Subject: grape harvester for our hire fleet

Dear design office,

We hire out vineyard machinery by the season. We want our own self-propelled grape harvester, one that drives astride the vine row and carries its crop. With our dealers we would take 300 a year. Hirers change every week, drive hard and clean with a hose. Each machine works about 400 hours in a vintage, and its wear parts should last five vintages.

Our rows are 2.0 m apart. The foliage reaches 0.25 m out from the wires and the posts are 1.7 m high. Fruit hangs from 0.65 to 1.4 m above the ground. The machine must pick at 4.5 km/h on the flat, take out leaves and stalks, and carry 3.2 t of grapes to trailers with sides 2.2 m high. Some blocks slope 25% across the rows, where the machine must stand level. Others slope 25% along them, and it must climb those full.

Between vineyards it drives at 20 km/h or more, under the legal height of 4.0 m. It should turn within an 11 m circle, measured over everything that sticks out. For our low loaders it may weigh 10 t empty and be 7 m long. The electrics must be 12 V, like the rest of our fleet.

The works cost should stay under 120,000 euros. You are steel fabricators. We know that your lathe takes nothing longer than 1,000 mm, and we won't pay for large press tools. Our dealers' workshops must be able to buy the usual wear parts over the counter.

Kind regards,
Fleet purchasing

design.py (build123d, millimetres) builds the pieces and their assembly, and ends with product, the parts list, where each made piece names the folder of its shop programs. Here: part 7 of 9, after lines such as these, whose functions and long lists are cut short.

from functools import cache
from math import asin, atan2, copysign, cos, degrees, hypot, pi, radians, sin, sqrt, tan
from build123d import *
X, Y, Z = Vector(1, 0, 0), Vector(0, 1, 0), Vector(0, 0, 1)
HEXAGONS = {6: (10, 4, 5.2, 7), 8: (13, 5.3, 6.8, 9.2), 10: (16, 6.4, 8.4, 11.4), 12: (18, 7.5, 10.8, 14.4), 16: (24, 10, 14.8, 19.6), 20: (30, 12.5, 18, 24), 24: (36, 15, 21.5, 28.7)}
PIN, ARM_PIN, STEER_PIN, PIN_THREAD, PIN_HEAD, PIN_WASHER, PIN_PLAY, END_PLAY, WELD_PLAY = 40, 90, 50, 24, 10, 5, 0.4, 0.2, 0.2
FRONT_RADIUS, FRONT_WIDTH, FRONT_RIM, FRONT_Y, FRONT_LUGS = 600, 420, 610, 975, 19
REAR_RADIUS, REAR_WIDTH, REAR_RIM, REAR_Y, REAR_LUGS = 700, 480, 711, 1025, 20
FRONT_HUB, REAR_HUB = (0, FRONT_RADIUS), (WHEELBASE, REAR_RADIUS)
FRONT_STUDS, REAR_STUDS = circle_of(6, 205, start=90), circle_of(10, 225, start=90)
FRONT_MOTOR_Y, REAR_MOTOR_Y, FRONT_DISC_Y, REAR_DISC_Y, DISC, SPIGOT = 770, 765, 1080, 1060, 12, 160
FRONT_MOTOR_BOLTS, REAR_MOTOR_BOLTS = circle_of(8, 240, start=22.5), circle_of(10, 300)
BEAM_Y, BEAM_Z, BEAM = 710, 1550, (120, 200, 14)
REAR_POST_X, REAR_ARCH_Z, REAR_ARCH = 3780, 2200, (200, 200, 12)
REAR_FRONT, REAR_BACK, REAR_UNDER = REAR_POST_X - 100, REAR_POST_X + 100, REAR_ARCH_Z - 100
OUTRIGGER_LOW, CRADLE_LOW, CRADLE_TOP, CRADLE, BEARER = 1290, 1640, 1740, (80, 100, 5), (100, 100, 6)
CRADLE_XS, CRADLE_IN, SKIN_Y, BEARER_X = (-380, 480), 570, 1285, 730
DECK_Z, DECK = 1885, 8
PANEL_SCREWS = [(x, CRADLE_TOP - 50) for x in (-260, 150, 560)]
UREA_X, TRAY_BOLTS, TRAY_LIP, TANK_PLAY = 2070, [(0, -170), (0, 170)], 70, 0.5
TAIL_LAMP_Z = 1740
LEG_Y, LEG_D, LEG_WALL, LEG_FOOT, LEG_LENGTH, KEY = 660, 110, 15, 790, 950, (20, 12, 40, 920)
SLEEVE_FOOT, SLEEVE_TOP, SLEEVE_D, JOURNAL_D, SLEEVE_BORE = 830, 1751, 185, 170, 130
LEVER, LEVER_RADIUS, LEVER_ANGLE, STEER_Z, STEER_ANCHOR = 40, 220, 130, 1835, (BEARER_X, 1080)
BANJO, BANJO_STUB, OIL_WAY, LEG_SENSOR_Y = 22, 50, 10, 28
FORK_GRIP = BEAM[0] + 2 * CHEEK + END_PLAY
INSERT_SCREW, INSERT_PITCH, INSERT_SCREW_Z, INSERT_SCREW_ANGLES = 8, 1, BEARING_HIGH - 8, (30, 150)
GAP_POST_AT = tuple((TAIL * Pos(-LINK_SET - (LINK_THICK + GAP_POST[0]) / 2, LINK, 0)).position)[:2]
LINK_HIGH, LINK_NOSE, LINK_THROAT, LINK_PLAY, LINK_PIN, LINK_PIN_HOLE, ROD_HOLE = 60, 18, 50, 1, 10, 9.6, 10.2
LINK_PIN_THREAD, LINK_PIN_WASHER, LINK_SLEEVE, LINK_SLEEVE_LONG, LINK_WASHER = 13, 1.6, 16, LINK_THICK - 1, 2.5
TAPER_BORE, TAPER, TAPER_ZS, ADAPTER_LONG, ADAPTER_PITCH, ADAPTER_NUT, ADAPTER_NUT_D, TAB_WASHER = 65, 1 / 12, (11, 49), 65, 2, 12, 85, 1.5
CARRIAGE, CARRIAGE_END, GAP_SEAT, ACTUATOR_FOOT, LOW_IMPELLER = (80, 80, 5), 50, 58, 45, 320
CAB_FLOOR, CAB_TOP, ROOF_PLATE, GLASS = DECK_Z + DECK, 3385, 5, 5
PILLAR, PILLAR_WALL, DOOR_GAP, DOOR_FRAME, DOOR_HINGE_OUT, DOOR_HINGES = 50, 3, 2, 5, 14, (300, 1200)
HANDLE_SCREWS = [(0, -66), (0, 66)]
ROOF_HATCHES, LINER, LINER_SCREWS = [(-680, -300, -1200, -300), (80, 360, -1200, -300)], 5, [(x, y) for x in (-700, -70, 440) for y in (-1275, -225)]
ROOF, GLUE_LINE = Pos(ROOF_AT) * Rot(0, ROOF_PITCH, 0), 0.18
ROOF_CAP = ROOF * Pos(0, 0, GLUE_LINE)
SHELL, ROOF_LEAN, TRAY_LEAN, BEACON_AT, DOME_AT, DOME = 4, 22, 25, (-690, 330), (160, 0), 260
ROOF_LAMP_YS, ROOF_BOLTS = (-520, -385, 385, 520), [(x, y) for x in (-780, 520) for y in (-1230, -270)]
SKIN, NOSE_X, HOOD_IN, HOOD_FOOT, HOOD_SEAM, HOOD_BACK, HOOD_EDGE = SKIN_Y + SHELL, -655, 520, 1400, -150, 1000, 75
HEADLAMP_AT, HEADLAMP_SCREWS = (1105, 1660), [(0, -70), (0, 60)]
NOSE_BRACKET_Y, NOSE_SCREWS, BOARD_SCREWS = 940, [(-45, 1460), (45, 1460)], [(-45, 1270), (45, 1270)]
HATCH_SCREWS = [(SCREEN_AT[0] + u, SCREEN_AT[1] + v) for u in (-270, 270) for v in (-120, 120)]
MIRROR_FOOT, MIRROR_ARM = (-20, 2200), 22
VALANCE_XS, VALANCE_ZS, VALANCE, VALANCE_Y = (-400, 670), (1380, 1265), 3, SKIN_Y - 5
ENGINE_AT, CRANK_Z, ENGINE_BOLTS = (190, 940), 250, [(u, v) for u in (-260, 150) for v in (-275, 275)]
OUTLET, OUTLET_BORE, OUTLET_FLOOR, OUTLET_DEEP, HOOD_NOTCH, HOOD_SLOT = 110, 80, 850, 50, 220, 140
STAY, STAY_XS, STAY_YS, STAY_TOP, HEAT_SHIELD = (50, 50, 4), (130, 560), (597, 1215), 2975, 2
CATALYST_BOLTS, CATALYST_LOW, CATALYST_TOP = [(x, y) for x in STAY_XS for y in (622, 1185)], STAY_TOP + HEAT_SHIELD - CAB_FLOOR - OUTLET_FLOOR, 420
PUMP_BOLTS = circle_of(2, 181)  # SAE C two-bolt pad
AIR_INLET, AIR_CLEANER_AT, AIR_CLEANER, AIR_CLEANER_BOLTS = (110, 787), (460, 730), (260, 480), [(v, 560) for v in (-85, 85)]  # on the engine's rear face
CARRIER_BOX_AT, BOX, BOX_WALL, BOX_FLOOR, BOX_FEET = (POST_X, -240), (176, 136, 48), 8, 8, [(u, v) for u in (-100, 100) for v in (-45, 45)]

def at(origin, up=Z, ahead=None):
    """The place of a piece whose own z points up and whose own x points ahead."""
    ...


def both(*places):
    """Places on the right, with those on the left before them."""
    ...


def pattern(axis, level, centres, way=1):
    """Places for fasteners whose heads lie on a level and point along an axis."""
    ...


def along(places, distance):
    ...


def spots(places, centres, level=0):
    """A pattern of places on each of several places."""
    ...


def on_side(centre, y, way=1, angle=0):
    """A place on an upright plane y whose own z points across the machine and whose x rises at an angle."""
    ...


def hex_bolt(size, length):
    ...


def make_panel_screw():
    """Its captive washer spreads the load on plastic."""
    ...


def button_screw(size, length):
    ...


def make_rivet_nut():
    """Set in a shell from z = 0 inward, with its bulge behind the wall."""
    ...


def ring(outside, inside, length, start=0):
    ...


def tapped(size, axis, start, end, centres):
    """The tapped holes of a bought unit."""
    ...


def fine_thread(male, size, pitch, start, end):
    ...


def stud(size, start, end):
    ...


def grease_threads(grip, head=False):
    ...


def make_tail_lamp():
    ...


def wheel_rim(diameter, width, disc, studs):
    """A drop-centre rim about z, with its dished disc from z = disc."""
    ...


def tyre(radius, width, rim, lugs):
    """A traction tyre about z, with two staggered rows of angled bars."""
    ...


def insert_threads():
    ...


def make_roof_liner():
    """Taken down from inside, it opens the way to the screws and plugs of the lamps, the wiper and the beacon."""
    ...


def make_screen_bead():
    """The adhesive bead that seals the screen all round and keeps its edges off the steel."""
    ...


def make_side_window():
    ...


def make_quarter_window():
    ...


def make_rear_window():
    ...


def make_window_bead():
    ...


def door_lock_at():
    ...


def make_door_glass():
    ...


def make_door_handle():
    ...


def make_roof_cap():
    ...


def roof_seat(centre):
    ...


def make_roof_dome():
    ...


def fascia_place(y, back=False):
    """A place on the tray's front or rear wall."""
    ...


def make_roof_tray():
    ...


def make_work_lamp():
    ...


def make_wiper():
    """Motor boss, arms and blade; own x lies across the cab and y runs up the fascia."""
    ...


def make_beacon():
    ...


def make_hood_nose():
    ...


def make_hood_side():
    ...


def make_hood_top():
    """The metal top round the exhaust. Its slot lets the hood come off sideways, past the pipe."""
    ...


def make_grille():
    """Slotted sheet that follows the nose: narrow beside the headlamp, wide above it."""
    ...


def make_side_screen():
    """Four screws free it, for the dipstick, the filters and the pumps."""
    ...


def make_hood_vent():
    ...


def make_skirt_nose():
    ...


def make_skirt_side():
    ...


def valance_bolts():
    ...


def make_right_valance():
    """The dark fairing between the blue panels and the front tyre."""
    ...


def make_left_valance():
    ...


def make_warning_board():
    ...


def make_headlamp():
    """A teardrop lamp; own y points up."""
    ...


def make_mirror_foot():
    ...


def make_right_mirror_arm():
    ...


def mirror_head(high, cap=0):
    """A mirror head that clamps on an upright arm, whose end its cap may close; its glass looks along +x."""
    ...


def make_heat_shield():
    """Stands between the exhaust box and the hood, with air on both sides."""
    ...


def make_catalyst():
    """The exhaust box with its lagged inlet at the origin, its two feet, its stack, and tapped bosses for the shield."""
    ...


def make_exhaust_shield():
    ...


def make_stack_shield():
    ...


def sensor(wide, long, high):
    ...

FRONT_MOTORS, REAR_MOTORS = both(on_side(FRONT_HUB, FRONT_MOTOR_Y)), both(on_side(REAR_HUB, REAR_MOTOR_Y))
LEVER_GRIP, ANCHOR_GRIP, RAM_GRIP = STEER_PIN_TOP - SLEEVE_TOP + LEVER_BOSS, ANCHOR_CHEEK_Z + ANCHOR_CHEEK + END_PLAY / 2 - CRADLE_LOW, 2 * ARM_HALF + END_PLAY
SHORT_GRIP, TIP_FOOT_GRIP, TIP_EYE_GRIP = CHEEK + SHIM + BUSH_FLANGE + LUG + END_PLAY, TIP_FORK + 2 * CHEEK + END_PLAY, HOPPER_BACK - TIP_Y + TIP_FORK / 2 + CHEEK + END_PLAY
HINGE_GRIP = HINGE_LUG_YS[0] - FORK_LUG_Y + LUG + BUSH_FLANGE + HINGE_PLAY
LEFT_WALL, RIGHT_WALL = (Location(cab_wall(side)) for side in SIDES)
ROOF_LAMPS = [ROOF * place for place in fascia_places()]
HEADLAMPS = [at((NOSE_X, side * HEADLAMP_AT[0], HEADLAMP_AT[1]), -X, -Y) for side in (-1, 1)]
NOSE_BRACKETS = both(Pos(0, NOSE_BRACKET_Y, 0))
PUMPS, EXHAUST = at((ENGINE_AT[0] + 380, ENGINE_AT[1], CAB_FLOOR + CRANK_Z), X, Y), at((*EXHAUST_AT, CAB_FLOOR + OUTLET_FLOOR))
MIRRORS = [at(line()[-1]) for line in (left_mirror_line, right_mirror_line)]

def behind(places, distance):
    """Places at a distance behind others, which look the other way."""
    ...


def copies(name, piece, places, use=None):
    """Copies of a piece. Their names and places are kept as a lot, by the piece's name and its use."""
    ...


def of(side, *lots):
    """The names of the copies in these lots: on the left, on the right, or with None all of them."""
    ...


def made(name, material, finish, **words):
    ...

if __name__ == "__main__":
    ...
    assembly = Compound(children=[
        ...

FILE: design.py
        *copies("Screen bead", make_screen_bead(), [Location()]),  # Screen bead
        *copies("Rear window", make_rear_window(), [Location()]),  # Rear window
        *copies("Window bead", make_window_bead(), [Location()]),  # Window bead
        *copies("Side window", make_side_window(), [RIGHT_WALL]),  # Side window
        *copies("Quarter window", make_quarter_window(), [LEFT_WALL]),  # Quarter window
        *copies("Door glass", make_door_glass(), [LEFT_WALL]),  # Door glass
        *copies("Door handle", make_door_handle(), [LEFT_WALL * Pos(*door_lock_at(), DOOR_GAP + DOOR_FRAME)]),  # Door handle
        *copies("Bolt M6x16", hex_bolt(6, 16), behind(spots([LEFT_WALL * Pos(*door_lock_at(), DOOR_GAP)], HANDLE_SCREWS), 0), "door handle"),  # Bolt M6x16
        *copies("Roof tray", make_roof_tray(), [ROOF]),  # Roof tray
        *copies("Work lamp", make_work_lamp(), ROOF_LAMPS),  # Work lamp
        *copies("Wiper", make_wiper(), [ROOF * fascia_place(0)]),  # Wiper
        *copies("Panel screw", make_panel_screw(), behind([*ROOF_LAMPS, ROOF * fascia_place(0)], SHELL), "roof lamps"),  # Panel screw
        *copies("Panel screw", make_panel_screw(), pattern("Z", CAB_TOP + ROOF_PLATE + SHELL, ROOF_BOLTS), "roof"),  # Panel screw
        *copies("Roof cap", make_roof_cap(), [ROOF_CAP]),  # Roof cap
        *copies("Beacon", make_beacon(), [ROOF_CAP * roof_seat(BEACON_AT)]),  # Beacon
        *copies("Roof dome", make_roof_dome(), [ROOF_CAP * roof_seat(DOME_AT)]),  # Roof dome
        *copies("Panel screw", make_panel_screw(), behind([ROOF_CAP * roof_seat(centre) for centre in (BEACON_AT, DOME_AT)], SHELL), "beacon"),  # Panel screw
        *copies("Roof liner", make_roof_liner(), [Location()]),  # Roof liner
        *copies("Panel screw", make_panel_screw(), pattern("Z", CAB_TOP - LINER, LINER_SCREWS, -1), "liner"),  # Panel screw
        *copies("Hood side", make_hood_side(), [Location()]),  # Hood side
        *copies("Side screen", make_side_screen(), [Pos(0, SKIN + 1, 0)]),  # Side screen
        *copies("Rivet nut", make_rivet_nut(), pattern("Y", SKIN, HATCH_SCREWS, -1)),  # Rivet nut
        *copies("Panel screw", make_panel_screw(), pattern("Y", SKIN + 2, HATCH_SCREWS), "hatch"),  # Panel screw
        *copies("Hood top", make_hood_top(), [Location()]),  # Hood top
        *copies("Mirror foot", make_mirror_foot(), [Pos(0, SKIN + 4, 0)]),  # Mirror foot
        *copies("Right mirror arm", make_right_mirror_arm(), [Location()]),  # Right mirror arm
        *copies("Panel screw", make_panel_screw(), pattern("Y", SKIN_Y, [(MIRROR_FOOT[0] + u, MIRROR_FOOT[1]) for u in (-45, 45)], -1), "mirror"),  # Panel screw
        *copies("Hood nose", make_hood_nose(), [Location()]),  # Hood nose
        *copies("Grille", make_grille(), [Location()]),  # Grille
        *copies("Hood vent", make_hood_vent(), [Pos(0, SKIN + 1, 0)]),  # Hood vent
        *copies("Headlamp", make_headlamp(), HEADLAMPS[1:], "hood nose"),  # Headlamp
        *copies("Panel screw", make_panel_screw(), [seat * Rot(180, 0, 0) for seat in spots(HEADLAMPS[1:], HEADLAMP_SCREWS, -SHELL)], "hood nose lamp"),  # Panel screw
        *copies("Skirt nose", make_skirt_nose(), [Location()]),  # Skirt nose
        *copies("Headlamp", make_headlamp(), HEADLAMPS[:1], "skirt nose"),  # Headlamp
        *copies("Panel screw", make_panel_screw(), [seat * Rot(180, 0, 0) for seat in spots(HEADLAMPS[:1], HEADLAMP_SCREWS, -SHELL)], "skirt nose lamp"),  # Panel screw
        *copies("Skirt side", make_skirt_side(), [Pos(0, -SKIN + SHELL / 2, 0)]),  # Skirt side
        *copies("Left valance", make_left_valance(), [Location()]),  # Left valance
        *copies("Right valance", make_right_valance(), [Location()]),  # Right valance
        *copies("Bolt M8x16", hex_bolt(8, 16), both(*pattern("Z", CRADLE_LOW - VALANCE, valance_bolts(), -1)), "valances"),  # Bolt M8x16
        *copies("Panel screw", make_panel_screw(), both(*pattern("Y", SKIN, PANEL_SCREWS), *pattern("X", NOSE_X, [(NOSE_BRACKET_Y + u, z) for u, z in NOSE_SCREWS], -1)), "panels"),  # Panel screw
        *copies("Warning board", make_warning_board(), [bracket * Pos(NOSE_X + SHELL, 0, 0) for bracket in NOSE_BRACKETS]),  # Warning board
        *copies("Screw M8x10", button_screw(8, 10), both(*pattern("X", NOSE_X + SHELL - 2, [(NOSE_BRACKET_Y + u, z) for u, z in BOARD_SCREWS], -1)), "boards"),  # Screw M8x10
        *copies("Heat shield", make_heat_shield(), [Location()]),  # Heat shield
        *copies("Catalyst", make_catalyst(), [EXHAUST]),  # Catalyst
        *copies("Bolt M8x20", hex_bolt(8, 20), pattern("Z", STAY_TOP + HEAT_SHIELD + 7, CATALYST_BOLTS), "catalyst"),  # Bolt M8x20
        *copies("Exhaust clamp", ring(OUTLET + 16, OUTLET - 0.04, 24, OUTLET_DEEP - 12), [EXHAUST]),  # Exhaust clamp
        *copies("Exhaust shield", make_exhaust_shield(), [EXHAUST]),  # Exhaust shield
        *copies("Stack shield", make_stack_shield(), [EXHAUST]),  # Stack shield
        *copies("Screw M8x12", button_screw(8, 12), spots([EXHAUST], [(u, -40) for u in (-120, 300)], CATALYST_TOP + 16.5), "shield"),  # Screw M8x12
        *copies("Wide mirror", mirror_head(150), along(MIRRORS, -380)),  # Wide mirror
        *copies("Mirror", mirror_head(380, 20), MIRRORS),  # Mirror
        *copies("Tail lamp", make_tail_lamp(), both(at((REAR_BACK, BEAM_Y, TAIL_LAMP_Z), X))),  # Tail lamp
        *copies("Rear camera", sensor(55, 75, 60), [at((REAR_BACK, 0, REAR_ARCH_Z), X)]),  # Rear camera
        *copies("Front rim", wheel_rim(FRONT_RIM, FRONT_WIDTH, FRONT_DISC_Y - FRONT_Y, FRONT_STUDS), both(on_side(FRONT_HUB, FRONT_Y))),  # Front rim
        *copies("Front tyre", tyre(FRONT_RADIUS, FRONT_WIDTH, FRONT_RIM, FRONT_LUGS), [on_side(FRONT_HUB, side * FRONT_Y) for side in (-1, 1)]),  # Front tyre
        *copies("Bolt M20x45", hex_bolt(20, 45), spots(FRONT_MOTORS, FRONT_STUDS, FRONT_DISC_Y - FRONT_MOTOR_Y + DISC), "front wheels"),  # Bolt M20x45
        *copies("Rear rim", wheel_rim(REAR_RIM, REAR_WIDTH, REAR_DISC_Y - REAR_Y, REAR_STUDS), both(on_side(REAR_HUB, REAR_Y))),  # Rear rim
        *copies("Rear tyre", tyre(REAR_RADIUS, REAR_WIDTH, REAR_RIM, REAR_LUGS), [on_side(REAR_HUB, side * REAR_Y) for side in (-1, 1)]),  # Rear tyre
        *copies("Bolt M20x45", hex_bolt(20, 45), spots(REAR_MOTORS, REAR_STUDS, REAR_DISC_Y - REAR_MOTOR_Y + DISC), "rear wheels"),  # Bolt M20x45
    ])

    S690, S355, S235, STAINLESS, PIN_STEEL, BRONZE, ALUMINIUM = "structural steel S690", "structural steel S355", "mild steel S235", "stainless steel 304", "alloy steel 42CrMo4", "phosphor bronze", "aluminium 5052-H32"
    BLUE, BLACK, YELLOW, RED, RIM_WHITE, ENGINE_GREY, GRILLE_LOOK = "#0a56c8 paint", "#1c1d20 paint", "#f0b81c paint", "#d8343c paint", "#e9e9e2 paint", "#3c3f44 paint", "#35322f paint"
    BLUE_PLASTIC, PLASTIC, TRIM, SEAT_LOOK, WHITE_PLASTIC, BASKET_LOOK = "#0a62d8 plastic", "#1e1f21 plastic", "#8d918c plastic", "#23304a plastic", "#e4e2d8 plastic", "#ded3b4 plastic"
    GLAZING, LENS, AMBER, RED_LENS, RUBBER = "clear", "#e8ecef plastic", "#f08a14 plastic", "#c01818 plastic", "black rubber"
    INOX, ZINC, STEEL, CHROME, IRON, BRONZE_LOOK, ANODISED = "stainless steel", "zinc steel", "steel", "chrome", "cast iron", "bronze", "anodised aluminium"
    pieces = {
        **made("Front arch", S355, BLACK),
        **made("Front post", S355, BLACK),
        **made("Side beam", S355, BLACK),
        **made("Rear post", S355, BLACK),
        **made("Rear arch", S355, BLACK),
        **made("Arch brace", S355, BLACK),
        **made("Horn", S355, BLACK),
        **made("Hinge beam", S355, BLACK),
        **made("Hinge lug", S355, BLACK),
        **made("Swing lug", S355, BLACK),
        **made("Hanger", S355, BLACK),
        **made("Front hanger web", S355, BLACK),
        **made("Rear hanger web", S355, BLACK),
        **made("Inner tipping lug", S355, BLACK),
        **made("Outer tipping lug", S355, BLACK),
        **made("Lower outrigger", S355, BLACK),
        **made("Outrigger web", S355, BLACK),
        **made("Upper outrigger", S355, BLACK),
        **made("Leg guide", S355, BLACK),
        **made("Deck bearer", S355, BLACK),
        **made("Anchor leg", S355, BLACK),
        **made("Anchor cheek", S355, BLACK),
        **made("Lashing arm", S355, BLACK),
        **made("Cradle tube", S355, BLACK),
        **made("Cradle rail", S355, BLACK),
        **made("Nose bracket", S355, BLACK),
        **made("Tie down eye", S355, YELLOW),
        **made("Tank bearer", S355, BLACK),
        **made("Tank tray", S355, BLACK),
        **made("Tray rail", S355, BLACK),
        **made("Tank stop", S355, BLACK),
        **made("Ladder stringer", S355, BLACK),
        **made("Ladder tread", S355, BLACK),
        **made("Platform", S355, BLACK),
        **made("Handrail", S235, BLUE),
        **made("Guide bush", BRONZE, BRONZE_LOOK),
        **made("Lug bush", BRONZE, BRONZE_LOOK),
        "Hopper rest": {"bought": "rubber buffer 80 x 70, M12", "finish": RUBBER, "material": "rubber", "grams": 480, "threads": stud(12, 0, -16)},
        "Swing buffer": {"bought": "rubber buffer 80 x 90, M12", "finish": RUBBER, "material": "rubber", "grams": 520, "threads": stud(12, 0, -16)},
        **made("Steering sleeve", S355, BLACK),
        **made("Leg bush", BRONZE, BRONZE_LOOK),
        **made("Leg wiper", "rubber NBR", RUBBER),
        "Bolt M10x30": {"bought": "ISO4017 M10x30"},
        **made("Steering lever", S355, BLACK),
        **made("Lever boss", S355, BLACK),
        "Bolt M10x60": {"bought": "ISO4017 M10x60"},
        "Steering dowel": {"bought": "ISO8734 hardened dowel pin 12 m6 x 32", "finish": STEEL, "grams": 28},
        "Banjo eye": {"bought": "DIN7642 banjo eye 20 with hose stub and bonded seals", "finish": ZINC, "grams": 150},
        "Banjo bolt": {"bought": "DIN7643 hollow bolt M20 x 92", "finish": ZINC, "threads": stud(20, -BANJO - LEVER + 5, -BANJO - LEVER - 30), "grams": 230},
        **made("Knuckle top", S690, BLACK),
        **made("Leg", S690, CHROME),
        **made("Knuckle plate", S355, BLACK),
        **made("Knuckle gusset", S355, BLACK),
        "Leg key": {"bought": "DIN6885 parallel key 20 x 12 x 880", "finish": STEEL, "grams": 1650},
        "Leg cylinder barrel": {"bought": "hydraulic cylinder 63/45 x 660, fed through its rod, with holding valve and stroke sensor", "finish": BLACK, "grams": 11000, "threads": tapped(20, "Z", 0, 40, [(0, 0)])},
        "Leg cylinder rod": {"bought": "hydraulic cylinder 63/45 x 660, fed through its rod, with holding valve and stroke sensor", "finish": CHROME, "grams": 11500, "threads": tapped(20, "Z", SLEEVE_TOP - LEG_FOOT, SLEEVE_TOP - LEG_FOOT - 40, [(0, 0)])},
        "Bolt M20x70": {"bought": "ISO4017 M20x70"},
        "Front motor": {"bought": "two-speed radial-piston wheel motor 780/390 cm3, 420 bar, with pulse sensor", "finish": BLACK, "material": "ductile iron", "grams": 42000, "threads": tapped(16, "Z", 0, 40, FRONT_MOTOR_BOLTS)},
        "Front hub": {"bought": "two-speed radial-piston wheel motor 780/390 cm3, 420 bar, with pulse sensor", "finish": BLACK, "grams": 26000, "threads": tapped(20, "Z", FRONT_DISC_Y - FRONT_MOTOR_Y, FRONT_DISC_Y - FRONT_MOTOR_Y - 40, FRONT_STUDS)},
        "Bolt M16x50": {"bought": "ISO4017 M16x50"},
        "Steering cylinder barrel": {"bought": "hydraulic cylinder 70/36 x 430 with stroke sensor", "finish": BLACK, "grams": 11000},
        "Steering cylinder rod": {"bought": "hydraulic cylinder 70/36 x 430 with stroke sensor", "finish": CHROME, "grams": 5500},
        **made("Lever pin", PIN_STEEL, ZINC, threads=stud(PIN_THREAD, LEVER_GRIP + 4, LEVER_GRIP + 1.6 * PIN_THREAD)),
        "Pin washer": {"bought": "DIN9021 washer M24, 72 x 5", "finish": ZINC, "grams": 140},
        "Lock nut M24": {"bought": "ISO7040 M24"},
        **made("Anchor pin", PIN_STEEL, ZINC, threads=stud(PIN_THREAD, ANCHOR_GRIP + 4, ANCHOR_GRIP + 1.6 * PIN_THREAD)),
        **made("Outer arm plate", S355, BLACK),
        **made("Arm band", S355, BLACK),
        **made("Inner arm plate", S355, BLACK),
        **made("Arm boss", S355, BLACK),
        "Arm bush": {"bought": "flanged hardened steel bush 90 x 105 x 50 with grease grooves", "finish": STEEL, "material": "case-hardening steel 16MnCr5", "grams": 1150},
        "Grease nipple": {"bought": "DIN71412 grease nipple M8", "finish": ZINC, "threads": stud(8, 0, -6), "grams": 6},
        **made("Arm washer", S355, ZINC),
        "Rear motor": {"bought": "two-speed radial-piston wheel motor 2100/1050 cm3, 420 bar, with spring-applied brake and pulse sensor", "finish": BLACK, "material": "ductile iron", "grams": 95000, "threads": tapped(20, "Z", 0, 40, REAR_MOTOR_BOLTS)},
        "Rear hub": {"bought": "two-speed radial-piston wheel motor 2100/1050 cm3, 420 bar, with spring-applied brake and pulse sensor", "finish": BLACK, "grams": 45000, "threads": tapped(20, "Z", REAR_DISC_Y - REAR_MOTOR_Y, REAR_DISC_Y - REAR_MOTOR_Y - 40, REAR_STUDS)},
        "Bolt M20x45": {"bought": "ISO4017 M20x45"},
        **made("Arm pin", PIN_STEEL, ZINC, threads=stud(PIN_THREAD, FORK_GRIP + 4, FORK_GRIP + 1.6 * PIN_THREAD)),
        "Arm cylinder barrel": {"bought": "hydraulic cylinder 90/50 x 370 with holding valve and stroke sensor", "finish": BLACK, "grams": 17000},
        "Arm cylinder rod": {"bought": "hydraulic cylinder 90/50 x 370 with holding valve and stroke sensor", "finish": CHROME, "grams": 10000},
        **made("Hanger pin", PIN_STEEL, ZINC, threads=stud(PIN_THREAD, FORK_GRIP + 4, FORK_GRIP + 1.6 * PIN_THREAD)),
        **made("Ram pin", PIN_STEEL, ZINC, threads=stud(PIN_THREAD, RAM_GRIP + 4, RAM_GRIP + 1.6 * PIN_THREAD)),
        "Inclinometer": {"bought": "two-axis inclinometer 12 V, CAN", "finish": PLASTIC, "material": "PA6", "threads": stud(10, 0, -12), "grams": 120},
        "Ground sensor": {"bought": "ultrasonic ground sensor 12 V", "finish": PLASTIC, "material": "PA6", "grams": 300, "threads": stud(10, 0, -12)},
        "Speed radar": {"bought": "two-beam ground speed radar 12 V, looking down", "finish": PLASTIC, "material": "PA6", "grams": 480, "threads": stud(10, 0, -12)},
        **made("Fuel tank", "HDPE", PLASTIC),
        "Fuel filler": {"bought": "spin-weld filler neck 60 with vented cap, HDPE", "finish": PLASTIC, "material": "HDPE", "grams": 120},
        "Fuel suction fitting": {"bought": "spin-weld fitting 30 with dip tube 415, HDPE", "finish": PLASTIC, "material": "HDPE", "grams": 130},
        **made("Oil tank", "PA6", PLASTIC),
        "Oil filler": {"bought": "spin-weld filler neck 60 with breather cap, PA6", "finish": PLASTIC, "material": "PA6", "grams": 150},
        "Oil suction fitting": {"bought": "spin-weld fitting 70 with dip tube 415, PA6", "finish": PLASTIC, "material": "PA6", "grams": 370},
        **made("Tank strap", S235, BLACK),
        "Bolt M10x16": {"bought": "ISO4017 M10x16"},
        "Battery": {"bought": "starter battery 12 V 180 Ah with isolator and fuse box", "finish": PLASTIC, "material": "PP", "grams": 45000, "threads": tapped(8, "Z", 0, 20, TRAY_BOLTS)},
        "Urea tank": {"bought": "urea tank 41 l with dosing pump", "finish": PLASTIC, "material": "HDPE", "grams": 7000, "threads": tapped(8, "Z", 0, 20, TRAY_BOLTS)},
        "Bolt M8x16": {"bought": "ISO4017 M8x16"},
        "Isolator": {"bought": "rubber-metal mount 96 x 145, M16", "finish": RUBBER, "material": "rubber", "grams": 1600, "threads": tapped(16, "Z", 0, 30, [(0, 0)]) + tapped(16, "Z", DECK_Z - CRADLE_TOP, DECK_Z - CRADLE_TOP - 30, [(0, 0)])},
        "Bolt M16x30": {"bought": "ISO4017 M16x30"},
        "Bolt M16x35": {"bought": "ISO4017 M16x35"},
        **made("Engine bed", S355, BLACK),
        **made("Catalyst post", S355, BLACK),
        **made("Catalyst arm", S355, BLACK),
        **made("Heat shield", STAINLESS, INOX),
        "Exhaust clamp": {"bought": "V-band clamp 110 with graphite gasket", "finish": INOX, "material": STAINLESS, "grams": 300},

        "Engine": {"bought": "four-cylinder turbodiesel 4.5 l, 149 kW, SAE 3 housing, alternator 120 A", "finish": ENGINE_GREY, "material": "cast iron", "grams": 480000, "threads": tapped(16, "X", 380, 350, [(u, CRANK_Z + v) for u, v in PUMP_BOLTS]) + tapped(12, "X", 250, 220, AIR_CLEANER_BOLTS)},
        "Pump stack": {"bought": "variable piston pump 140 cm3 with charge pump, 10 um filter and CAN stroke driver, with a 140 cm3 load-sensing work pump and a 70 cm3 gear pump, SAE C", "finish": BLACK, "material": "cast iron", "grams": 98000},
        "Bolt M16x45": {"bought": "ISO4017 M16x45"},
        "Bolt M12x20": {"bought": "ISO4017 M12x20"},
        "Cooler pack": {"bought": "water, oil and charge-air cooler with reversible fan", "finish": ENGINE_GREY, "material": "aluminium 6061-T6", "grams": 62000},
        "Air cleaner": {"bought": "two-stage dry air cleaner 260 x 480, 12 m3/min, with cradle", "finish": BLACK, "material": "PP", "grams": 7500},
        "Bolt M12x16": {"bought": "ISO4017 M12x16"},
        "Carrier valves": {"bought": "proportional valve block, 10 sections, 12 V 1 A coils", "finish": ENGINE_GREY, "material": "cast iron", "grams": 36000},
        "Bolt M10x20": {"bought": "ISO4017 M10x20"},
        **made("Controller housing", "aluminium 6061-T6", ANODISED),
        "Board spacer": {"bought": "nylon spacer 8 x 4.3 x 6", "finish": PLASTIC, "material": "PA6", "grams": 1},
        **made("Valve board", "FR4", "green"),
        "Screw M4x12": {"bought": "ISO7380 M4x12"},
        "Cable gland": {"bought": "cable gland M20 x 1.5", "finish": PLASTIC, "material": "PA6", "grams": 14, "threads": [{**stud(20, 0, -BOX_WALL)[0], "pitch": 1.5}]},
        "Lid seal": {"bought": "closed-cell EPDM foam cord 2.5 x 2.5 x 552, ends bonded", "finish": RUBBER, "material": "foam", "grams": 2},
        **made("Controller lid", ALUMINIUM, ANODISED),
        "Bolt M6x16": {"bought": "ISO4017 M6x16"},
        "Tipping cylinder barrel": {"bought": "hydraulic cylinder 80/50 x 1000 with hose-burst valve", "finish": BLACK, "grams": 24000},
        "Tipping cylinder rod": {"bought": "hydraulic cylinder 80/50 x 1000 with hose-burst valve", "finish": CHROME, "grams": 20000},
        **made("Tipping foot pin", PIN_STEEL, ZINC, threads=stud(PIN_THREAD, TIP_FOOT_GRIP + 4, TIP_FOOT_GRIP + 1.6 * PIN_THREAD)),
        **made("Right head side", S355, BLUE),
        **made("Lower deck", S355, BLUE),
        **made("Upper deck", S355, BLUE),
        **made("Motor deck", S355, BLUE),
        **made("Foot plate", S355, BLUE),
        **made("Head rib", S355, BLUE),
        **made("Gap plate", S355, BLUE),
        **made("Left head side", S355, BLUE),
        **made("Guide rail", STAINLESS, INOX),
        **made("Inner chain guide", STAINLESS, INOX),
        **made("Outer chain guide", STAINLESS, INOX),
        **made("Knee chain guide", STAINLESS, INOX),
        **made("Guide shelf", STAINLESS, INOX),
        **made("Riser stay", STAINLESS, INOX),
        **made("Left riser", STAINLESS, INOX),
        **made("Right riser", STAINLESS, INOX),
        **made("Knee rail", STAINLESS, INOX),
        **made("Yoke", S355, BLUE),
        **made("Head rail", S355, BLUE),
        **made("Head post", S355, BLUE),
        **made("Skid", S355, BLUE),
        **made("Idler plate", STAINLESS, INOX),
        **made("Drive plate", S355, BLUE),
        **made("Chute cheek", STAINLESS, INOX),
        **made("Chute", STAINLESS, INOX),
        **made("Low fan scroll", S235, BLUE),
        **made("Fan stud", S235, BLUE),
        **made("Upper entry cap", STAINLESS, INOX),
        **made("Lower entry cap", STAINLESS, INOX),
        **made("Left entry guide", STAINLESS, INOX),
        **made("Left nose", STAINLESS, INOX),
        **made("Right entry guide", STAINLESS, INOX),
        **made("Right nose", STAINLESS, INOX),
        **made("Left gap post", S355, BLUE),
        **made("Carriage foot", S355, BLUE),
        **made("Gap carriage", S355, BLUE),
        **made("Gap bush", BRONZE, BRONZE_LOOK),
        **made("Right gap post", S355, BLUE),
        "Head grommet": {"bought": "rubber grommet for a 70 mm hole, groove 4", "finish": RUBBER, "material": "rubber", "grams": 20},
        **made("Gap bar", STAINLESS, INOX),
        "End washer": {"bought": "DIN9021 washer M20, 60 x 4", "finish": ZINC, "grams": 77},
        "Bolt M12x25": {"bought": "ISO4017 M12x25"},
        **made("Sprocket", S355, ZINC),
        **made("Sprocket hub", S355, ZINC),
        "Hub key": {"bought": "DIN6885 parallel key 12 x 8 x 56", "finish": STEEL, "grams": 40},
        "Set screw M10x16": {"bought": "ISO4029 set screw M10 x 16", "finish": STEEL, "threads": stud(10, 0, -16), "grams": 7},
        **made("Jack lug", STAINLESS, INOX),
        "Bolt M10x80": {"bought": "ISO4017 M10x80"},
        "Bolt M10x35": {"bought": "ISO4017 M10x35"},
        "Flange nut": {"bought": "ISO7043 flange lock nut M10", "finish": ZINC, "threads": tapped(10, "Z", 0, HEXAGONS[10][3], [(0, 0)]), "grams": 13},
        **made("Drive shaft", S355, ZINC),
        **made("Idler shaft", S355, ZINC),
        **made("Loop guard", STAINLESS, INOX),
        **made("Idler guard", STAINLESS, INOX),
        **made("Top rail", S235, BLUE),
        **made("Rail tie", S235, BLUE),
        **made("Cowl", S355, BLUE),
        "Bearing housing": {"bought": "low two-bolt flange bearing 40 with sealed set-screw insert SB208", "finish": IRON, "material": "cast iron", "grams": 1200},
        "Bearing ring": {"bought": "low two-bolt flange bearing 40 with sealed set-screw insert SB208", "finish": STEEL, "threads": insert_threads(), "grams": 270},
        "Insert screw": {"bought": "cup-point set screw M8 x 1, 8 long, with thread lock", "finish": STEEL, "threads": [fine_thread(True, INSERT_SCREW, INSERT_PITCH, Z * 0, Z * -INSERT_SCREW)], "grams": 2},
        "Loop motor": {"bought": "orbital hydraulic motor 400 cm3 with pulse sensor, two-bolt flange, keyed 40 mm shaft", "finish": BLUE, "material": "cast iron", "grams": 7500},
        "Loop motor shaft": {"bought": "orbital hydraulic motor 400 cm3 with pulse sensor, two-bolt flange, keyed 40 mm shaft", "finish": STEEL, "grams": 1400},
        "Cross pin 40": {"bought": "ISO8748 heavy coiled spring pin 8 x 40, stainless", "finish": INOX, "material": "stainless spring steel 301", "grams": 11},
        **made("Shaker shaft", S355, BLUE),
        **made("Shaker plate", S355, BLUE),
        **made("Rod holder", S355, BLUE),
        "Shaker bearing housing": {"bought": "four-bolt flange bearing 60 with sealed spherical roller insert 22212", "finish": IRON, "material": "cast iron", "grams": 3300},
        "Shaker bearing ring": {"bought": "four-bolt flange bearing 60 with sealed spherical roller insert 22212", "finish": STEEL, "grams": 900},
        "Adapter bearing housing": {"bought": "four-bolt flange bearing with sealed spherical roller insert 22213K", "finish": IRON, "material": "cast iron", "grams": 4100},
        "Adapter bearing ring": {"bought": "four-bolt flange bearing with sealed spherical roller insert 22213K", "finish": STEEL, "grams": 400},
        "Adapter sleeve": {"bought": "DIN5415 slit adapter sleeve H2313", "finish": STEEL, "threads": [fine_thread(True, TAPER_BORE, ADAPTER_PITCH, Z * (TAPER_ZS[0] + ADAPTER_LONG), Z * TAPER_ZS[1])], "grams": 290},
        "Adapter nut": {"bought": "DIN981 slotted lock nut KM13 with tab washer MB13", "finish": STEEL, "threads": [fine_thread(False, TAPER_BORE, ADAPTER_PITCH, Z * TAB_WASHER, Z * (TAB_WASHER + ADAPTER_NUT))], "grams": 230},
        "Rocker key": {"bought": "DIN6885 parallel key 18 x 11 x 56", "finish": STEEL, "grams": 80},
        "Shaker motor": {"bought": "hydraulic piston motor 250 cm3 with speed pickup, keyed shaft", "finish": BLUE, "material": "cast iron", "grams": 11000},
        "Shaker motor shaft": {"bought": "hydraulic piston motor 250 cm3 with speed pickup, keyed shaft", "finish": STEEL, "grams": 770},
        **made("Flywheel", S355, BLACK),
        **made("Crankshaft", PIN_STEEL, STEEL),
        "Flywheel key": {"bought": "DIN6885 parallel key 18 x 11 x 45", "finish": STEEL, "grams": 65},
        **made("Crank disc", S355, BLUE),
        "Bolt M12x50": {"bought": "ISO4017 M12x50"},
        **made("Foot journal", PIN_STEEL, ZINC),
        **made("Rocker", S355, BLUE),
        "Bolt M16x150": {"bought": "ISO4017 M16x150"},
        "Lock nut M16": {"bought": "ISO7040 lock nut M16 x 2, class 10", "finish": ZINC, "threads": tapped(16, "Z", 0, HEXAGONS[16][2], [(0, 0)]), "grams": 38},
        "Crank spacer": {"bought": "DIN988 spacer ring 40 x 52 x 6", "finish": STEEL, "grams": 40},
        "Pivot shim": {"bought": "DIN988 shim pack 40 x 63 x 4", "finish": STEEL, "grams": 58},
        **made("Con rod", S355, BLUE),
        "Rod bearing": {"bought": "sealed ball bearing 6208-2RS, 40 x 80 x 18", "finish": STEEL, "grams": 220},
        "Rod bearing ring": {"bought": "sealed ball bearing 6208-2RS, 40 x 80 x 18", "finish": STEEL, "grams": 150},
        **made("Crank pin", PIN_STEEL, STEEL),
        **made("Rocker pin", PIN_STEEL, STEEL),
        "Pin cap": {"bought": "DIN440 washer M12, 44 x 4", "finish": ZINC, "grams": 43},
        "Gap actuator": {"bought": "electric linear actuator 12 V 20 A, 6 kN, 50 mm, self-locking", "finish": PLASTIC, "material": "aluminium A380", "grams": 4200, "threads": tapped(10, "X", ACTUATOR_FOOT, ACTUATOR_FOOT - 20, [(0, -70), (0, 70)])},
        "Gap actuator rod": {"bought": "electric linear actuator 12 V 20 A, 6 kN, 50 mm, self-locking", "finish": CHROME, "grams": 700, "threads": tapped(12, "Z", GAP_POST_AT[1] - CARRIAGE[1] / 2, GAP_POST_AT[1] - CARRIAGE[1] / 2 - 30, [(0, 0)])},
        **made("Bow rod", "PA6", PLASTIC),
        "Bolt M10x12": {"bought": "ISO4017 M10x12"},
        **made("Rod link", "rubber NR", RUBBER),
        "Link sleeve": {"bought": "steel spacer sleeve 16 x 10.5 x 23", "finish": ZINC, "grams": 21},
        "Link washer": {"bought": "DIN9021 washer M10, 30 x 2.5", "finish": ZINC, "grams": 12},
        "Link pin": {"bought": "ISO7379 shoulder screw 10 x 60, M8, stainless", "finish": INOX, "threads": stud(8, -LINK_HIGH, -LINK_HIGH - LINK_PIN_THREAD), "grams": 52},
        "Washer M8": {"bought": "ISO7089 M8"},
        "Lock nut M8": {"bought": "ISO7040 M8"},
        "Left chain": {"bought": "stainless side-bow chain with basket clips, pitch 80, 126 links", "finish": STEEL, "material": "stainless steel 304", "grams": 26000},
        "Right chain": {"bought": "stainless side-bow chain with basket clips, pitch 80, 126 links", "finish": STEEL, "material": "stainless steel 304", "grams": 26000},
        **made("Basket", "TPU", BASKET_LOOK),
        **made("Curtain", "rubber EPDM", RUBBER),
        "Screw M6x16": {"bought": "ISO7380 M6x16"},
        "Lock nut M6": {"bought": "ISO7040 M6"},
        "Head valves": {"bought": "proportional valve block, 4 sections, 12 V 1 A coils, with ISO 16028 couplers", "finish": ENGINE_GREY, "material": "cast iron", "grams": 26000},
        **made("Short pin", PIN_STEEL, ZINC, threads=grease_threads(SHORT_GRIP)),
        **made("Hinge pin", PIN_STEEL, ZINC, threads=grease_threads(HINGE_GRIP, True)),
        **made("Low fan cover", S355, BLUE),
        "Fan motor": {"bought": "hydraulic gear motor 14 cm3 with overrun valve, SAE A", "finish": BLUE, "material": "cast iron", "grams": 3400},
        "Fan motor shaft": {"bought": "hydraulic gear motor 14 cm3 with overrun valve, SAE A", "finish": STEEL, "grams": 400},
        **made("Fan hub", S355, BLUE),
        **made("Low fan disc", S355, BLUE),
        **made("Low fan blade", S355, BLUE),
        "Cross pin 50": {"bought": "ISO2338 8x50"},
        "Bolt M8x20": {"bought": "ISO4017 M8x20"},
        **made("Left hopper floor", STAINLESS, INOX),
        **made("Right hopper floor", STAINLESS, INOX),
        **made("Left inner wall", STAINLESS, INOX),
        **made("Right inner wall", STAINLESS, INOX),
        **made("Hopper wall", STAINLESS, INOX),
        **made("Sight glass", "acrylic", PLASTIC),
        **made("Hopper back", STAINLESS, INOX),
        **made("Rim rail", STAINLESS, INOX),
        **made("Wall rib", STAINLESS, INOX),
        **made("Inner hinge plate", STAINLESS, INOX),
        **made("Tipping beam", STAINLESS, INOX),
        **made("Apron", STAINLESS, INOX),
        **made("Funnel", STAINLESS, INOX),
        **made("Tipping boss", STAINLESS, INOX),
        **made("Tipping stub", STAINLESS, INOX),
        **made("Tipping cheek", STAINLESS, INOX),
        **made("Hopper foot", STAINLESS, INOX),
        **made("Outer hinge plate", S355, BLACK),
        "Lock nut M10": {"bought": "ISO7040 M10"},
        **made("Tie bar", STAINLESS, INOX),
        **made("Inner belt side", STAINLESS, INOX),
        **made("Outer belt side", STAINLESS, INOX),
        "Weld nut M10": {"bought": "flanged weld nut M10, stainless", "finish": INOX, "material": "stainless steel 304", "grams": 13, "threads": tapped(10, "Z", 0, HEXAGONS[10][2], [(0, 0)])},
        **made("Belt drive shaft", STAINLESS, INOX),
        **made("Belt roller", STAINLESS, INOX),
        **made("Roller disc", STAINLESS, INOX),
        **made("Belt idler shaft", STAINLESS, INOX),
        "Orbital motor": {"bought": "orbital hydraulic motor 160 cm3, SAE A, 25 mm shaft", "finish": BLUE, "material": "cast iron", "grams": 5600},
        "Orbital motor shaft": {"bought": "orbital hydraulic motor 160 cm3, SAE A, 25 mm shaft", "finish": STEEL, "grams": 400},
        "Cleaning belt": {"bought": "food-grade polyurethane belt 535 x 3 x 3005, fabric-backed, with clip joint", "finish": WHITE_PLASTIC, "material": "TPU", "grams": 5600},
        **made("Inner destemmer side", STAINLESS, INOX),
        **made("Outer destemmer side", STAINLESS, INOX),
        **made("Rotor shaft", STAINLESS, INOX),
        **made("Finger star", STAINLESS, INOX),
        **made("Destemmer cover", STAINLESS, INOX),
        **made("Mesh roller", STAINLESS, INOX),
        **made("Mesh idler shaft", STAINLESS, INOX),
        "Destemmer mesh": {"bought": "polyurethane mesh belt 360 x 3155, 24 mm openings, with clip joint", "finish": WHITE_PLASTIC, "material": "TPU", "grams": 3000},
        **made("Destemmer guard", S235, BLUE),
        "Screw M8x10": {"bought": "ISO7380 M8x10"},
        **made("Fan floor", S235, BLUE),
        **made("Fan scroll", S235, BLUE),
        **made("Fan roof", S235, BLUE),
        **made("Outer duct side", S235, BLUE),
        **made("Duct floor", S235, BLUE),
        **made("Duct roof", S235, BLUE),
        **made("Inner duct side", S235, BLUE),
        **made("Duct band", STAINLESS, INOX),
        **made("Fan hood", STAINLESS, INOX),
        **made("Fan portal", S235, BLUE),
        **made("Inner fan portal", S235, BLUE),
        **made("Duct post", S235, BLUE),
        **made("Duct stay", S235, BLACK),
        **made("Fan skirt", "rubber NR", RUBBER),
        "Screw M8x12": {"bought": "ISO7380 M8x12"},
        "Bolt M10x25": {"bought": "ISO4017 M10x25"},
        **made("Fan lid", S355, BLUE),
        **made("Fan disc", S355, BLUE),
        **made("Fan ring", S355, BLUE),
        **made("Fan blade", S355, BLUE),
        **made("Fan cap", STAINLESS, INOX),
        "Bolt M8x12": {"bought": "ISO4017 M8x12"},
        **made("Tipping eye pin", PIN_STEEL, ZINC, threads=stud(PIN_THREAD, TIP_EYE_GRIP + 4, TIP_EYE_GRIP + 1.6 * PIN_THREAD)),
        **made("Cab floor", S355, BLACK),
        **made("Cab step", S355, BLACK),
        **made("Grab rail", S235, BLACK),
        **made("Roof liner", "ABS", TRIM),
        "Screen bead": {"bought": "polyurethane glazing adhesive, bead 15 x 5, screen", "finish": RUBBER, "material": "rubber", "grams": 450},
        "Window bead": {"bought": "polyurethane glazing adhesive, bead 13 x 5, rear window", "finish": RUBBER, "material": "rubber", "grams": 380},
        **made("Left front pillar", S355, BLACK),
        **made("Left door pillar", S355, BLACK),
        **made("Left rear pillar", S355, BLACK),
        **made("Right front pillar", S355, BLACK),
        **made("Right rear pillar", S355, BLACK),
        **made("Roof plate", S355, BLACK),
        **made("Left mirror arm", S235, BLACK),
        **made("Door frame", S355, BLACK),
        "Hinge pin half": {"bought": "weld-on hinge 20 x 100 with stop", "finish": BLACK, "material": "mild steel S235", "grams": 150},
        "Hinge eye half": {"bought": "weld-on hinge 20 x 100 with stop", "finish": BLACK, "material": "mild steel S235", "grams": 190},
        "Seat": {"bought": "air seat with seat switch", "finish": SEAT_LOOK, "material": "PP", "grams": 42000},
        "Steering column": {"bought": "steering column with wheel and hydrostatic metering unit", "finish": TRIM, "material": "ABS", "grams": 16000},
        "Steering wheel": {"bought": "steering column with wheel and hydrostatic metering unit", "finish": PLASTIC, "material": "PP", "grams": 1800},
        "Armrest console": {"bought": "armrest console with joystick, stop button, lamp panel and touchscreen, 12 V CAN", "finish": TRIM, "material": "ABS", "grams": 14000},
        "Floor grommet": {"bought": "rubber grommet for a 70 mm hole, groove 8", "finish": RUBBER, "material": "rubber", "grams": 25},
        "Windscreen": {"bought": "curved laminated windscreen 6 mm", "finish": GLAZING, "material": "glass", "grams": 32000},
        "Rear window": {"bought": "toughened pane 5 mm, rear", "finish": GLAZING, "material": "glass", "grams": 17000},
        "Side window": {"bought": "toughened pane 5 mm, right", "finish": GLAZING, "material": "glass", "grams": 21000},
        "Quarter window": {"bought": "toughened pane 5 mm, quarter", "finish": GLAZING, "material": "glass", "grams": 3600},
        "Door glass": {"bought": "toughened pane 5 mm, door", "finish": GLAZING, "material": "glass", "grams": 13000},
        "Door handle": {"bought": "door handle with latch", "finish": PLASTIC, "material": "PA6", "grams": 350, "threads": tapped(6, "Z", 0, 14, HANDLE_SCREWS)},
        **made("Roof tray", "ASA", PLASTIC),
        "Work lamp": {"bought": "LED work lamp 12 V 25 W", "finish": LENS, "material": "PC", "grams": 380, "threads": tapped(8, "Z", 0, 18, [(0, 0)])},
        "Wiper": {"bought": "pantograph wiper with motor 12 V 40 W", "finish": PLASTIC, "material": "PA6", "grams": 1900, "threads": tapped(8, "Z", 0, 18, [(0, 0)])},
        "Panel screw": {"bought": "button screw M8 x 16 with captive washer 24 x 2", "finish": ZINC, "grams": 14, "threads": stud(8, 0, -14)},
        **made("Roof cap", "ASA", BLUE_PLASTIC),
        "Beacon": {"bought": "LED beacon 12 V 15 W", "finish": AMBER, "material": "PC", "grams": 450, "threads": tapped(8, "Z", 0, 18, [(0, 0)])},
        "Roof dome": {"bought": "roof ventilator cap 260", "finish": BLUE_PLASTIC, "material": "ASA", "grams": 400, "threads": tapped(8, "Z", 0, 18, [(0, 0)])},
        **made("Hood side", "ASA", BLUE_PLASTIC),
        **made("Side screen", ALUMINIUM, BLACK),
        **made("Hood top", ALUMINIUM, BLUE),
        "Rivet nut": {"bought": "rivet nut M8 for plastic", "finish": ZINC, "threads": tapped(8, "Z", 0, 12, [(0, 0)]), "grams": 6},
        **made("Mirror foot", S235, BLACK),
        **made("Right mirror arm", S235, BLACK),
        **made("Hood nose", "ASA", BLUE_PLASTIC),
        **made("Grille", ALUMINIUM, GRILLE_LOOK),
        **made("Hood vent", ALUMINIUM, BLACK),
        "Headlamp": {"bought": "headlamp 12 V 60 W with indicator", "finish": LENS, "material": "PC", "grams": 900, "threads": tapped(8, "Z", 0, 16, HEADLAMP_SCREWS)},
        **made("Skirt nose", "ASA", BLUE_PLASTIC),
        **made("Skirt side", "ASA", BLUE_PLASTIC),
        **made("Left valance", S355, BLACK),
        **made("Right valance", S355, BLACK),
        **made("Warning board", ALUMINIUM, RED),
        "Catalyst": {"bought": "double-walled silencer with SCR catalyst, lagged inlet and stack", "finish": BLACK, "material": "stainless steel 304", "grams": 38000, "threads": tapped(8, "Z", CATALYST_TOP + 15, CATALYST_TOP - 5, [(u, -40) for u in (-120, 300)])},
        **made("Exhaust shield", STAINLESS, INOX),
        **made("Stack shield", STAINLESS, INOX),
        "Wide mirror": {"bought": "wide-angle mirror head with clamp", "finish": PLASTIC, "material": "PP", "grams": 600},
        "Mirror": {"bought": "mirror head with clamp", "finish": PLASTIC, "material": "PP", "grams": 1400},
        "Tail lamp": {"bought": "LED tail, brake and indicator lamp 12 V 8 W", "finish": RED_LENS, "material": "PC", "grams": 300, "threads": stud(10, 0, -14)},
        "Rear camera": {"bought": "camera 12 V 2 W", "finish": PLASTIC, "material": "PC", "grams": 250, "threads": stud(10, 0, -12)},
        "Front rim": {"bought": "steel disc wheel W13 x 24 with radial traction tyre 420/70R24", "finish": RIM_WHITE, "material": "mild steel S235", "grams": 42000},
        "Front tyre": {"bought": "steel disc wheel W13 x 24 with radial traction tyre 420/70R24", "finish": RUBBER, "material": "rubber", "grams": 78000},
        "Rear rim": {"bought": "steel disc wheel W15 x 28 with radial traction tyre 480/70R28", "finish": RIM_WHITE, "material": "mild steel S235", "grams": 62000},
        "Rear tyre": {"bought": "steel disc wheel W15 x 28 with radial traction tyre 480/70R28", "finish": RUBBER, "material": "rubber", "grams": 112000},
    }

    bodies = {
        "frame": [],
        "head": of(
            None, "Right head side", "Lower deck", "Upper deck", "Gap plate", "Left head side", "Guide rail", "Knee rail", "Yoke", "Head rail", "Motor deck", "Foot plate", "Head rib",
            "Inner chain guide", "Outer chain guide", "Knee chain guide", "Guide shelf", "Riser stay", "Left riser", "Right riser", "Pivot shim, head swing", "Flange nut, loop idler",
            "Jack lug, loop", "Bolt M10x80, loop jacks", "Lock nut M10, loop jacks", "Bearing housing, shaker foot", "Bolt M10x25, shaker foot", "Shaker bearing housing, crank",
            "Bolt M16x35, crank bearings",
            "Head post", "Skid", "Idler plate", "Drive plate", "Chute cheek", "Chute", "Low fan scroll", "Fan stud", "Upper entry cap", "Lower entry cap", "Left entry guide",
            "Left nose", "Right entry guide", "Right nose", "Head grommet", "Gap bar", "End washer, gap bars", "Bolt M20x45, gap bars", "Loop guard", "Idler guard", "Top rail",
            "Rail tie", "Cowl", "Bearing housing, loop drive", "Bolt M10x20, loop drive bearing", "Bearing housing, loop idler", "Bolt M10x35, loop idler bearing", "Loop motor, loop",
            "Bolt M10x20, loop motor", "Adapter bearing housing", "Bolt M16x35, shaker bearings", "Shaker motor", "Bolt M12x25, shaker motor", "Gap actuator", "Bolt M10x20, actuators",
            "Left chain", "Right chain", "Basket", "Curtain", "Screw M6x16, curtains", "Lock nut M6, curtains", "Head valves", "Bolt M10x20, head valves", "Controller housing, head",
            "Board spacer, head", "Valve board, head", "Screw M4x12, head board", "Cable gland, head", "Lid seal, head", "Controller lid, head", "Screw M4x12, head lid", "Bolt M6x16, head controller",
            "Short pin, head swing", "Pin washer, head swing", "Lock nut M24, head swing", "Grease nipple, head swing", "Low fan cover", "Fan motor, lower fan", "Bolt M10x20, lower fan motor",
            "Bolt M8x20, lower fans",
        ),
        "loop drive": of(None, "Sprocket, drive", "Drive shaft", "Bearing ring, loop drive", "Insert screw, loop drive", "Loop motor shaft, loop", "Sprocket hub, drive", "Hub key, drive", "Set screw M10x16, drive"),
        "loop idler": of(None, "Sprocket, idler", "Idler shaft", "Bearing ring, loop idler", "Insert screw, loop idler", "Sprocket hub, idler", "Hub key, idler", "Set screw M10x16, idler"),
        "crank": of(None, "Shaker motor shaft", "Set screw M10x16, crank", "Crankshaft", "Shaker bearing ring, crank", "Flywheel key", "Flywheel", "Crank disc", "Bolt M12x50", "Crank spacer", "Crank pin"),
        "door": of(None, "Door frame", "Hinge eye half", "Door glass", "Door handle", "Bolt M6x16, door handle"),
        "steering wheel": of(None, "Steering wheel"),
    }
